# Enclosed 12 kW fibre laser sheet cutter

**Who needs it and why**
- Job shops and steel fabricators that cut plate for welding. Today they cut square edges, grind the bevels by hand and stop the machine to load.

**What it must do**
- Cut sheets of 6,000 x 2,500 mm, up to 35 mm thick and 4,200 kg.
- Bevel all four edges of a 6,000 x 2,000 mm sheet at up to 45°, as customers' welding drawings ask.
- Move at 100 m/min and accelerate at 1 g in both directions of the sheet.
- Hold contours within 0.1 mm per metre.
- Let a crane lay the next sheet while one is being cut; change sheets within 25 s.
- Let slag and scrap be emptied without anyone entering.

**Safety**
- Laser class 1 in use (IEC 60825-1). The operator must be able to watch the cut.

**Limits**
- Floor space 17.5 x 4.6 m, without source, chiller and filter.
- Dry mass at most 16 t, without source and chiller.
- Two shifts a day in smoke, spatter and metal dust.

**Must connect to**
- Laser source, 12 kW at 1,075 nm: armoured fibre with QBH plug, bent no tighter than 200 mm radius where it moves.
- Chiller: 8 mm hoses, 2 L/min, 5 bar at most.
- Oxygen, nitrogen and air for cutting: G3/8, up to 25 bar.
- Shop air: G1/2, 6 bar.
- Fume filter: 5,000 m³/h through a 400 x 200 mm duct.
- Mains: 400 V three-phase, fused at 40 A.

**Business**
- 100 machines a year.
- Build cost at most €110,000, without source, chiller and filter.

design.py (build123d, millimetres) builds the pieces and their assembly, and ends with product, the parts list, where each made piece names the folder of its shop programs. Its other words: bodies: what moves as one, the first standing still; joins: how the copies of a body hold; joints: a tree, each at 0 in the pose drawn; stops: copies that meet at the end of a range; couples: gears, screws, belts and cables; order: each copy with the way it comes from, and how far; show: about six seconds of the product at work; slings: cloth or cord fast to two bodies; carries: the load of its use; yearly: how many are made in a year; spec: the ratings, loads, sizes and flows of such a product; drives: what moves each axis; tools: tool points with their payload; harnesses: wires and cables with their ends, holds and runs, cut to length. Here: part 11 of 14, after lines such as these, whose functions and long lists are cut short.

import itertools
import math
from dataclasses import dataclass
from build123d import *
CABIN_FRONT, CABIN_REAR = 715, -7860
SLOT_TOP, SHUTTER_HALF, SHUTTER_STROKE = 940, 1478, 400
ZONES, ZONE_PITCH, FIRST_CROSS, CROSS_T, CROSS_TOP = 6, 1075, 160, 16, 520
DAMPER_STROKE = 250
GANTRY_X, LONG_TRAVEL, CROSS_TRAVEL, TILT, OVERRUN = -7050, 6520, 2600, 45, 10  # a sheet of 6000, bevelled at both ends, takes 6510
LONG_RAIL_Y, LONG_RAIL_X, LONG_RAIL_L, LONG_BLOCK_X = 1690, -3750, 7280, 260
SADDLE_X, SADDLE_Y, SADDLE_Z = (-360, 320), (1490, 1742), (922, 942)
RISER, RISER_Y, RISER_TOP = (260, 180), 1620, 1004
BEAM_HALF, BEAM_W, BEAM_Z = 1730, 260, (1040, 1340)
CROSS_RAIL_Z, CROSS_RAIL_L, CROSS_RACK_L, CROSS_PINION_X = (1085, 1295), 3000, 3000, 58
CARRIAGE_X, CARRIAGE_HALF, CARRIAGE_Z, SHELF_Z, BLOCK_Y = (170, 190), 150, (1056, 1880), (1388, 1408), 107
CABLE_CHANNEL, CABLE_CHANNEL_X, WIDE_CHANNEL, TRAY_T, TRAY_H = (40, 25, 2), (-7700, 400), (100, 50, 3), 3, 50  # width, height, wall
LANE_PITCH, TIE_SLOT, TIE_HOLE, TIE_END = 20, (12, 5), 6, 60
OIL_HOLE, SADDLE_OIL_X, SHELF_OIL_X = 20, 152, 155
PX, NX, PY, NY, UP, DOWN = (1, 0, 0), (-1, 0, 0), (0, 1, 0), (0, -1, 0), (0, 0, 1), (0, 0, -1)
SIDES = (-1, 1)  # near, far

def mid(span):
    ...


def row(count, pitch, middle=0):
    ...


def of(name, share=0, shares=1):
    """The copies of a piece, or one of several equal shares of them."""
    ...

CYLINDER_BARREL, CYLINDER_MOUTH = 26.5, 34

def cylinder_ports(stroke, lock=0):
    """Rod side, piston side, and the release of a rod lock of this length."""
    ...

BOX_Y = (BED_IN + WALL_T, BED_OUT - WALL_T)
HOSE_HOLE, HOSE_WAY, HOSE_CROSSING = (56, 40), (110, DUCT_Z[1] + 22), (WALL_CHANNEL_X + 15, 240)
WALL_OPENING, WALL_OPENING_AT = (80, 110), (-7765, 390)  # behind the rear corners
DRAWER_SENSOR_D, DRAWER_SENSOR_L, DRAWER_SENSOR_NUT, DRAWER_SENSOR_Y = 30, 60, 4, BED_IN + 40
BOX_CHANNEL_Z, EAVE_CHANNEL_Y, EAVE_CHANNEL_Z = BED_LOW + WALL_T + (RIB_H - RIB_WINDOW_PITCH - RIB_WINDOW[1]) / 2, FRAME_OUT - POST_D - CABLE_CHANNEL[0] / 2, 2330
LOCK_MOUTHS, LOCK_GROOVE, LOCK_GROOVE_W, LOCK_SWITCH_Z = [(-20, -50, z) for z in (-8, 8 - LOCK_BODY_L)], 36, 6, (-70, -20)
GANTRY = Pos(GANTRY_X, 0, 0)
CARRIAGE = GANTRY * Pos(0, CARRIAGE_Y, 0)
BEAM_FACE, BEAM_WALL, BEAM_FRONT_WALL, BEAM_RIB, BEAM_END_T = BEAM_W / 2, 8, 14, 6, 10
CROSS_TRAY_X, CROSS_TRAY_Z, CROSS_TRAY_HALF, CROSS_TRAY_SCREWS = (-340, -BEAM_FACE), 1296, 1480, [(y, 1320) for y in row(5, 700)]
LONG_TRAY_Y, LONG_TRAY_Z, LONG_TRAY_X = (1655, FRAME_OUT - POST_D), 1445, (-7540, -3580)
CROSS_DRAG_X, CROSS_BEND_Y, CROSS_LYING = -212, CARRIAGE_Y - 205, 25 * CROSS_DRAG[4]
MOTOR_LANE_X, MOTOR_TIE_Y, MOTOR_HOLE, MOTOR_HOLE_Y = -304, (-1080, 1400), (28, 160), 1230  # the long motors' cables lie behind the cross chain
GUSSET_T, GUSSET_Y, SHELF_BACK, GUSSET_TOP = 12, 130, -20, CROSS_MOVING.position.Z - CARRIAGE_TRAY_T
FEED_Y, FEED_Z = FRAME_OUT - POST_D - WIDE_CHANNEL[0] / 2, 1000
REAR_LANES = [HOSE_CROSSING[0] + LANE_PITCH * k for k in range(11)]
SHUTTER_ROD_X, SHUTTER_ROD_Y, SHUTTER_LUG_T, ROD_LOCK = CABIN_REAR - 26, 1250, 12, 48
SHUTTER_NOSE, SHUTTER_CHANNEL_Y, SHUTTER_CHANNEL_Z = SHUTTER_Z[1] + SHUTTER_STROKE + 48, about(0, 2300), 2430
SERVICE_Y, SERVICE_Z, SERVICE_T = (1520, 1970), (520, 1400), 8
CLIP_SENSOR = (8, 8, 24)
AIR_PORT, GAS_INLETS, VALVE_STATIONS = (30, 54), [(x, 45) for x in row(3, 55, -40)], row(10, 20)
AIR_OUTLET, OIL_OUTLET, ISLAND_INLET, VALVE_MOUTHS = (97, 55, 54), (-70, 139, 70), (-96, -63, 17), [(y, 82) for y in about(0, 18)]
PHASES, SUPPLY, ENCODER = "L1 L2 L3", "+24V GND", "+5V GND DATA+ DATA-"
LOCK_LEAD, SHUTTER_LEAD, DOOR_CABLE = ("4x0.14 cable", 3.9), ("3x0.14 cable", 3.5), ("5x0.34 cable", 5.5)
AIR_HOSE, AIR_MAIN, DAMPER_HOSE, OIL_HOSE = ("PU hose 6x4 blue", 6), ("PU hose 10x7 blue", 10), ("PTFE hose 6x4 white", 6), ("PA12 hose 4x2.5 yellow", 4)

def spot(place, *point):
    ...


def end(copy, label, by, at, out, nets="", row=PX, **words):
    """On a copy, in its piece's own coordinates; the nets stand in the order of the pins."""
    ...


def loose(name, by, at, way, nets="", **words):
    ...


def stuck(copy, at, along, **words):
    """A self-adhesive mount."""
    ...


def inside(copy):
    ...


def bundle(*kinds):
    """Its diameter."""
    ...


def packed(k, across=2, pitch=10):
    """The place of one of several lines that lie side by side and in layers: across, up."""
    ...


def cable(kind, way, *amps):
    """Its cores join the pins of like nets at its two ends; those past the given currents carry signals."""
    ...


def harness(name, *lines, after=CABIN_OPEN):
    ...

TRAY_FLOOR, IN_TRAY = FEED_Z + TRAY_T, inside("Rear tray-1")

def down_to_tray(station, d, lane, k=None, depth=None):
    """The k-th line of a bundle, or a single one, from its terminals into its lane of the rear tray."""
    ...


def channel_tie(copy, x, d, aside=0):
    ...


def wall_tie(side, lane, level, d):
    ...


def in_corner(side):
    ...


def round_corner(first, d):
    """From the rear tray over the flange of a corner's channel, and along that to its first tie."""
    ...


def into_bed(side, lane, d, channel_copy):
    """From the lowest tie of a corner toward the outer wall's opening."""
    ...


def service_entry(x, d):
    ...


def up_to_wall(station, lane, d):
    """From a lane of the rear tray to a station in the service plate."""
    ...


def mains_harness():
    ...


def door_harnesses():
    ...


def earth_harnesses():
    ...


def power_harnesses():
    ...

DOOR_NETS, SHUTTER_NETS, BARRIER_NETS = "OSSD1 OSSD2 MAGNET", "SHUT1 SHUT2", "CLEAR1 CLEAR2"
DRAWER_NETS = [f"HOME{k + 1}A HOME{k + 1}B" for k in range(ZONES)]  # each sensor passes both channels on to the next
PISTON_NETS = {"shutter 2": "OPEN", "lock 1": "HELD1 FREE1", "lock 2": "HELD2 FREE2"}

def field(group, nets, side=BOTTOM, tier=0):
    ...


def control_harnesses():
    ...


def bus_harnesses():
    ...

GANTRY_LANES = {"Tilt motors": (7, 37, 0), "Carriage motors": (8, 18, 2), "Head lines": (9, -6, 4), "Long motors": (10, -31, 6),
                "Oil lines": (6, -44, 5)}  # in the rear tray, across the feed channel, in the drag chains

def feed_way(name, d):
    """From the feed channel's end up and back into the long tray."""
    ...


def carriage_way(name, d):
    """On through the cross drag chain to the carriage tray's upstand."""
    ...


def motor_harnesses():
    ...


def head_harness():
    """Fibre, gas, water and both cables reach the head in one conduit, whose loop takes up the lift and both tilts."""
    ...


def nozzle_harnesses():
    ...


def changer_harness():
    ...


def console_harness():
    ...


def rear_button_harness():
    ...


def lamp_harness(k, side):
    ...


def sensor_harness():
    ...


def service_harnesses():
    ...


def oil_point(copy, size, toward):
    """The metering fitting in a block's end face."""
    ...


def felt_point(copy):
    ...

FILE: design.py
def saddle_oil(k, side, way):
    """Down the beam's back and round the riser to both blocks and the felt pinion."""
    def at(x, y, z):
        return spot(GANTRY, x, side * y, z)

    def on_riser(x, y, along):
        return stuck(of("Riser")[k], at(x, y, level), along, after="Saddle screw-1")

    radius, level = OIL_HOSE[1] / 2, RISER_TOP - 28
    back, inner = -BEAM_FACE - radius, RISER_Y - RISER[1] / 2 - radius
    tee = loose(f"saddle tee {k + 1}", "splice", at(back - 5, inner - 45, BEAM_Z[0]), DOWN, body="gantry")
    mounts = [stuck("Beam-1", at(back, y, z), along, after=of("Cross tray screw")[0]) for y, z, along in ((inner - 140, mid(BEAM_Z), (0, side, 0)), (inner - 45, BEAM_Z[0] + 50, DOWN))]
    lines = [cable(OIL_HOSE, [*way, at(MOTOR_LANE_X, MOTOR_HOLE_Y - 40, CROSS_TRAY_Z), at(-230, MOTOR_HOLE_Y, mid(BEAM_Z) + 10), *mounts, tee])]
    for end_x, copy in zip(SIDES, of("Long block", k, 2)):
        wall = end_x * (RISER[0] / 2 + radius)
        round_about = [on_riser(0, inner, PX), at(wall + 4, inner + 6, level)] if end_x > 0 else [at(wall - 4, inner, level + 2)]
        lines.append(cable(OIL_HOSE, [tee, *round_about, on_riser(wall, RISER_Y, PY), {"slack": 8}, at(end_x * SADDLE_OIL_X, LONG_RAIL_Y, mid(SADDLE_Z) + 3), oil_point(copy, 30, tee.at)]))
    felt = felt_point(of("Long oiler")[k])
    return [*lines, cable(OIL_HOSE, [tee, round_about[0], at(RISER[0] / 2, inner - 12, level + 10), felt.ahead(32) + Vector(-22, -side * 10, 0), felt])]


def carriage_oil(way):
    """Down the carriage plate's back to the cross blocks and the felt pinion; the lift's blocks and nut are greased by hand."""
    def at(x, y, z):
        return spot(CARRIAGE, x, y, z)

    back, deck, aside = CARRIAGE_X[0] - OIL_HOSE[1] / 2, way[-1].at.Z, -90
    tees = [loose(f"carriage tee {k + 1}", "splice", at(SHELF_OIL_X + 5, 0, z + 45), DOWN, body="carriage") for k, z in enumerate(CROSS_RAIL_Z)]
    mounts = [stuck("Carriage plate-1", at(back, y, z), DOWN, after=of("Carriage screw")[0]) for y, z in ((aside, GUSSET_TOP - 40), (0, SHELF_Z[1] + 80))]
    branch = loose("carriage tee 3", "splice", mounts[0].ahead(70) - Vector(8, 0, 0), DOWN, body="carriage")
    return [cable(OIL_HOSE, [*way, at(CROSS_DRAG_X, -45, deck + 25), at(-60, aside + 25, deck + 20), stuck("Carriage tray-1", at(60, aside, deck), PX), at(145, aside, deck + 24), mounts[0], branch]),
            cable(OIL_HOSE, [branch, felt_point("Cross oiler-1")]), cable(OIL_HOSE, [branch, mounts[1], tees[1]]), cable(OIL_HOSE, tees[::-1]),
            *[cable(OIL_HOSE, [tees[k // 2], oil_point(copy, 25, tees[0].at)]) for k, copy in enumerate(of("Cross block"))]]


def oil_harness():
    """A single line under pressure, with a metering fitting at each block and felt pinion."""
    name, d = "Oil lines", OIL_HOSE[1]
    (lane, aside, _), wall, way = GANTRY_LANES[name], service_entry(42, d), carriage_way(name, d)[:-3]
    split, x, floor = way.index(inside("Cross tray-1")), GANTRY_X + MOTOR_LANE_X - LANE_PITCH, CROSS_TRAY_Z + TRAY_T + d / 2
    first, second = (loose(f"beam tee {k + 1}", "splice", (way[split - 1].at.X, y, floor + 3), NY, body="gantry") for k, y in enumerate((MOTOR_TIE_Y[1] - 30, MOTOR_HOLE_Y - 200)))
    harness(name, cable(OIL_HOSE, [end("Lubricator-1", "outlet", "fitting", OIL_OUTLET, PY), wall, (REAR_LANES[lane], wall.at.Y, wall.at.Z), (LONG_TRAY_X[0] - 20, FEED_Y + aside, TRAY_FLOOR + d / 2),
                                   *feed_way(name, d), *way[:split], first.ahead(-90) + Vector(0, 0, 45), first]),
            cable(OIL_HOSE, [first, inside("Cross tray-1"), second]), *saddle_oil(1, 1, [first, first.ahead(110) + Vector(-25, 0, 25)]),
            *saddle_oil(0, -1, [second, inside("Cross tray-1"), (x, second.at.Y - 200, floor + 0.2), stuck("Cross tray-1", (x, MOTOR_TIE_Y[0], floor), NY, after=of("Cross tray screw")[0])]),
            *carriage_oil([second, inside("Cross tray-1"), *way[split + 2:]]))


def valve_port(station, side):
    return end("Valve island-1", f"port {station + 1}{'AB'[side]}", "fitting", (VALVE_STATIONS[station], *VALVE_MOUTHS[side]), UP)


def from_valve(station, side, wall):
    port = valve_port(station, side)
    return [port, {"slack": 20}, port.ahead(35 + 15 * side) - Vector(0, 0, 55 + 15 * side), wall]


def cylinder_port(copy, stroke, side, lock=0, **words):
    x, z = cylinder_ports(stroke, lock)[side]
    return end(copy, ("A", "B", "release")[side], "fitting", (x, CYLINDER_MOUTH, z), PY, **words)


def damper_harness():
    d, lines = bundle(*2 * ZONES * [DAMPER_HOSE]), []
    wall, corner, crossing = service_entry(72, d), wall_tie(1, 0, 0, d), channel_tie("Hose channel-1", 3 * TIE_END, d)
    x, low = corner.at.X, crossing.at.Z
    trunk = [in_corner(1), (x + 40, wall.at.Y, wall.at.Z), (x + 40, corner.at.Y, wall.at.Z), (x, corner.at.Y, wall.at.Z - 90), corner,
             inside("Hose channel-1"), (x, corner.at.Y, WALL_OPENING_AT[1]), (x, BOX_Y[1] - 30, WALL_OPENING_AT[1]), (x, BOX_Y[0] + 50, low), crossing]
    for k in range(2 * ZONES):
        copy = of("Damper cylinder")[k // 2]
        port, (aside, up) = cylinder_port(copy, DAMPER_STROKE, k % 2, after=copy), packed(k, 4, 6.5)
        y, z, over = HOSE_WAY[0] + aside, HOSE_WAY[1] + CABLE_CHANNEL[2] + up, HOSE_WAY[1] + CABLE_CHANNEL[1] + 8
        rise = crossing.at.Y - 110 + up
        lines.append(cable(DAMPER_HOSE, [*from_valve(k // 2, k % 2, wall), *trunk, inside("Damper channel-1"), (x + aside, rise, low), (x + aside, rise, z), (x + aside, y, z), (port.at.X - 130, y, z),
                                      (port.at.X - 60, HOSE_WAY[0] + 8, over), (port.at.X, HOSE_WAY[0] + 8, over), (port.at.X, port.at.Y + 44, over), port.ahead(16), port]))
    harness("Damper hoses", *lines)


def from_drawer_sensor(k, side):
    """Over the flange of the near box wall's channel and down into it; the lead that goes on to the rear has side -1."""
    copy = of("Drawer sensor")[k]
    lead = end(copy, ("out", "in")[side > 0], "lead", (7 * side, 0, -DRAWER_SENSOR_L), DOWN, f"{SUPPLY} {DRAWER_NETS[k - (side > 0)]}", PY, after=copy)
    x, y, over, low = lead.at.X, 13 - mid(BOX_Y), BOX_CHANNEL_Z + CABLE_CHANNEL[1] + 35, BOX_CHANNEL_Z + 2 * AIR_HOSE[1]
    return [lead, inside("Cable channel-1"), (x, lead.at.Y, over), (x, y, over), (x, y, low), (x + side * 100, y, low)]


def drawer_harnesses():
    for k in range(ZONES - 1):
        harness(f"Drawer link {k + 1}", cable(LOCK_LEAD, [*from_drawer_sensor(k, -1), *from_drawer_sensor(k + 1, 1)[::-1]]))


def lock_harness():
    hoses, d, thin, lines = bundle(*4 * [AIR_HOSE]), bundle(*4 * [AIR_HOSE], *3 * [LOCK_LEAD]), LOCK_LEAD[1], []
    wall, box = service_entry(105, hoses), channel_tie("Cable channel-1", TIE_END, d)
    corner = [*round_corner(wall_tie(-1, 0, 1, d), d), in_corner(-1), *into_bed(-1, 0, d, "Cable channel-1")]
    trunk = [IN_TRAY, *up_to_wall(wall, 0, hoses)[1::-1], *corner]
    for k in range(4):
        copy = of("Lock cylinder")[k // 2]
        port, y = end(copy, "AB"[k % 2], "fitting", LOCK_MOUTHS[k % 2], NX, row=PY, after=copy), box.at.Y - packed(k, 4, 6.5)[0]
        low, turn = BOX_CHANNEL_Z + AIR_HOSE[1], port.ahead(26 + 10 * (k % 2))
        lines.append(cable(AIR_HOSE, [*from_valve(ZONES + k // 2, k % 2, wall), *trunk, (REAR_LANES[0], y, WALL_OPENING_AT[1]), (box.at.X, y, low), (turn.X, y, low), (turn.X, y, turn.Z), turn, port]))
    for k, copy in enumerate(of("Lock sensor")):
        group, y, low = f"lock {k + 1}", box.at.Y + packed(k)[0], BOX_CHANNEL_Z + 2 * AIR_HOSE[1]
        nets = f"{SUPPLY} {PISTON_NETS[group]}"
        lead = end(copy, "lead", "lead", (0, LOCK_GROOVE + LOCK_GROOVE_W / 2, LOCK_SWITCH_Z[1] - 5), PY, nets, UP, after=copy)
        turn = lead.ahead(35 - 10 * k)
        lines.append(cable(LOCK_LEAD, [*down_to_tray(field(group, nets), thin, 1, k), *corner, (REAR_LANES[0], y, WALL_OPENING_AT[1]), (box.at.X, y, low), (turn.X, y, low),
                                       (turn.X, turn.Y, turn.Z - 100), turn, lead]))
    last = from_drawer_sensor(ZONES - 1, -1)[::-1]
    _, y, low = last[0]
    lines.append(cable(LOCK_LEAD, [*down_to_tray(field("drawers", f"{SUPPLY} {DRAWER_NETS[-1]}"), thin, 1, 2), *corner, (REAR_LANES[0], y, WALL_OPENING_AT[1]), (box.at.X, y, low), *last]))
    harness("Lock lines", *lines)


def shutter_harness(side):
    """Up, down, or the rod locks' release. The tee lies midway, so that both cylinders move together."""
    port, radius = valve_port(len(VALVE_STATIONS) - 2 + side // 2, side % 2), AIR_HOSE[1] / 2
    x, y, z = SHUTTER_ROD_X + (4, 16, -7)[side], port.at.Y + (0, 25, -10)[side], SHUTTER_CHANNEL_Z + 8
    mounts, tee = [stuck("Far rear corner-1", (CABIN_REAR - radius, y, height), UP) for height in row(3, 350, 1950)], loose("tee", "splice", (x, row(3, 60)[side] - CYLINDER_MOUTH, z), PY)
    lines = [cable(AIR_HOSE, [port, port.ahead(45 - 15 * (side % 2)) + Vector(0, 0, 60), *mounts, inside("Shutter channel-1"), mounts[-1].ahead(40), (x, y, z), tee])]
    for k, copy in enumerate(of("Shutter cylinder")):
        mouth = cylinder_port(copy, SHUTTER_STROKE, side, ROD_LOCK)
        turn = mouth.ahead((36, 26, 46)[side])
        lines.append(cable(AIR_HOSE, [tee, inside("Shutter channel-1"), (x, turn.Y, z + 7 * k), turn, mouth]))
    harness(("Shutter up", "Shutter down", "Shutter release")[side], *lines)


def shutter_sensor_harness():
    """The piston sensor's lead comes down the wall beside the shutter's guide, and goes in through the service plate with the safety switch's."""
    thin, nets = SHUTTER_LEAD[1], f"{SUPPLY} {PISTON_NETS['shutter 2']}"
    wall, beside, y = service_entry(179, thin), service_entry(171, LOCK_LEAD[1]), SERVICE_Y[0] - 9
    mounts = [stuck("Far rear corner-1", (CABIN_REAR - thin / 2, y, z), UP) for z in row(4, 230, 1555)]
    sensor = end("Shutter sensor-1", "lead", "lead", (0, 1 - CYLINDER_BARREL / 2 - CLIP_SENSOR[1], 0), NY, nets, UP)
    switch = end("Shutter switch-1", "lead", "lead", (-12.5, 20, 7), NX, f"{SUPPLY} {SHUTTER_NETS}", PY)
    harness("Shutter sensors",
            cable(LOCK_LEAD, [*down_to_tray(field("shutter 1", " ".join(switch.nets)), LOCK_LEAD[1], 5, 4), *up_to_wall(beside, 5, LOCK_LEAD[1]), switch.ahead(25) + Vector(0, 50, 15), switch]),
            cable(SHUTTER_LEAD, [*down_to_tray(field("shutter 2", nets), thin, 5, 5), *up_to_wall(wall, 5, thin), wall.ahead(40) + Vector(0, -25, -25),
                                 mounts[0].ahead(-60) + Vector(-20, 5, 0), *mounts, sensor]))


for lay in (mains_harness, door_harnesses, earth_harnesses, power_harnesses, control_harnesses, bus_harnesses, motor_harnesses, head_harness, nozzle_harnesses, changer_harness,
            console_harness, rear_button_harness, sensor_harness, service_harnesses, oil_harness, damper_harness, drawer_harnesses, lock_harness, shutter_sensor_harness):
    lay()
for k, side in enumerate(SIDES):
    lamp_harness(k, side)
for k in range(3):
    shutter_harness(k)
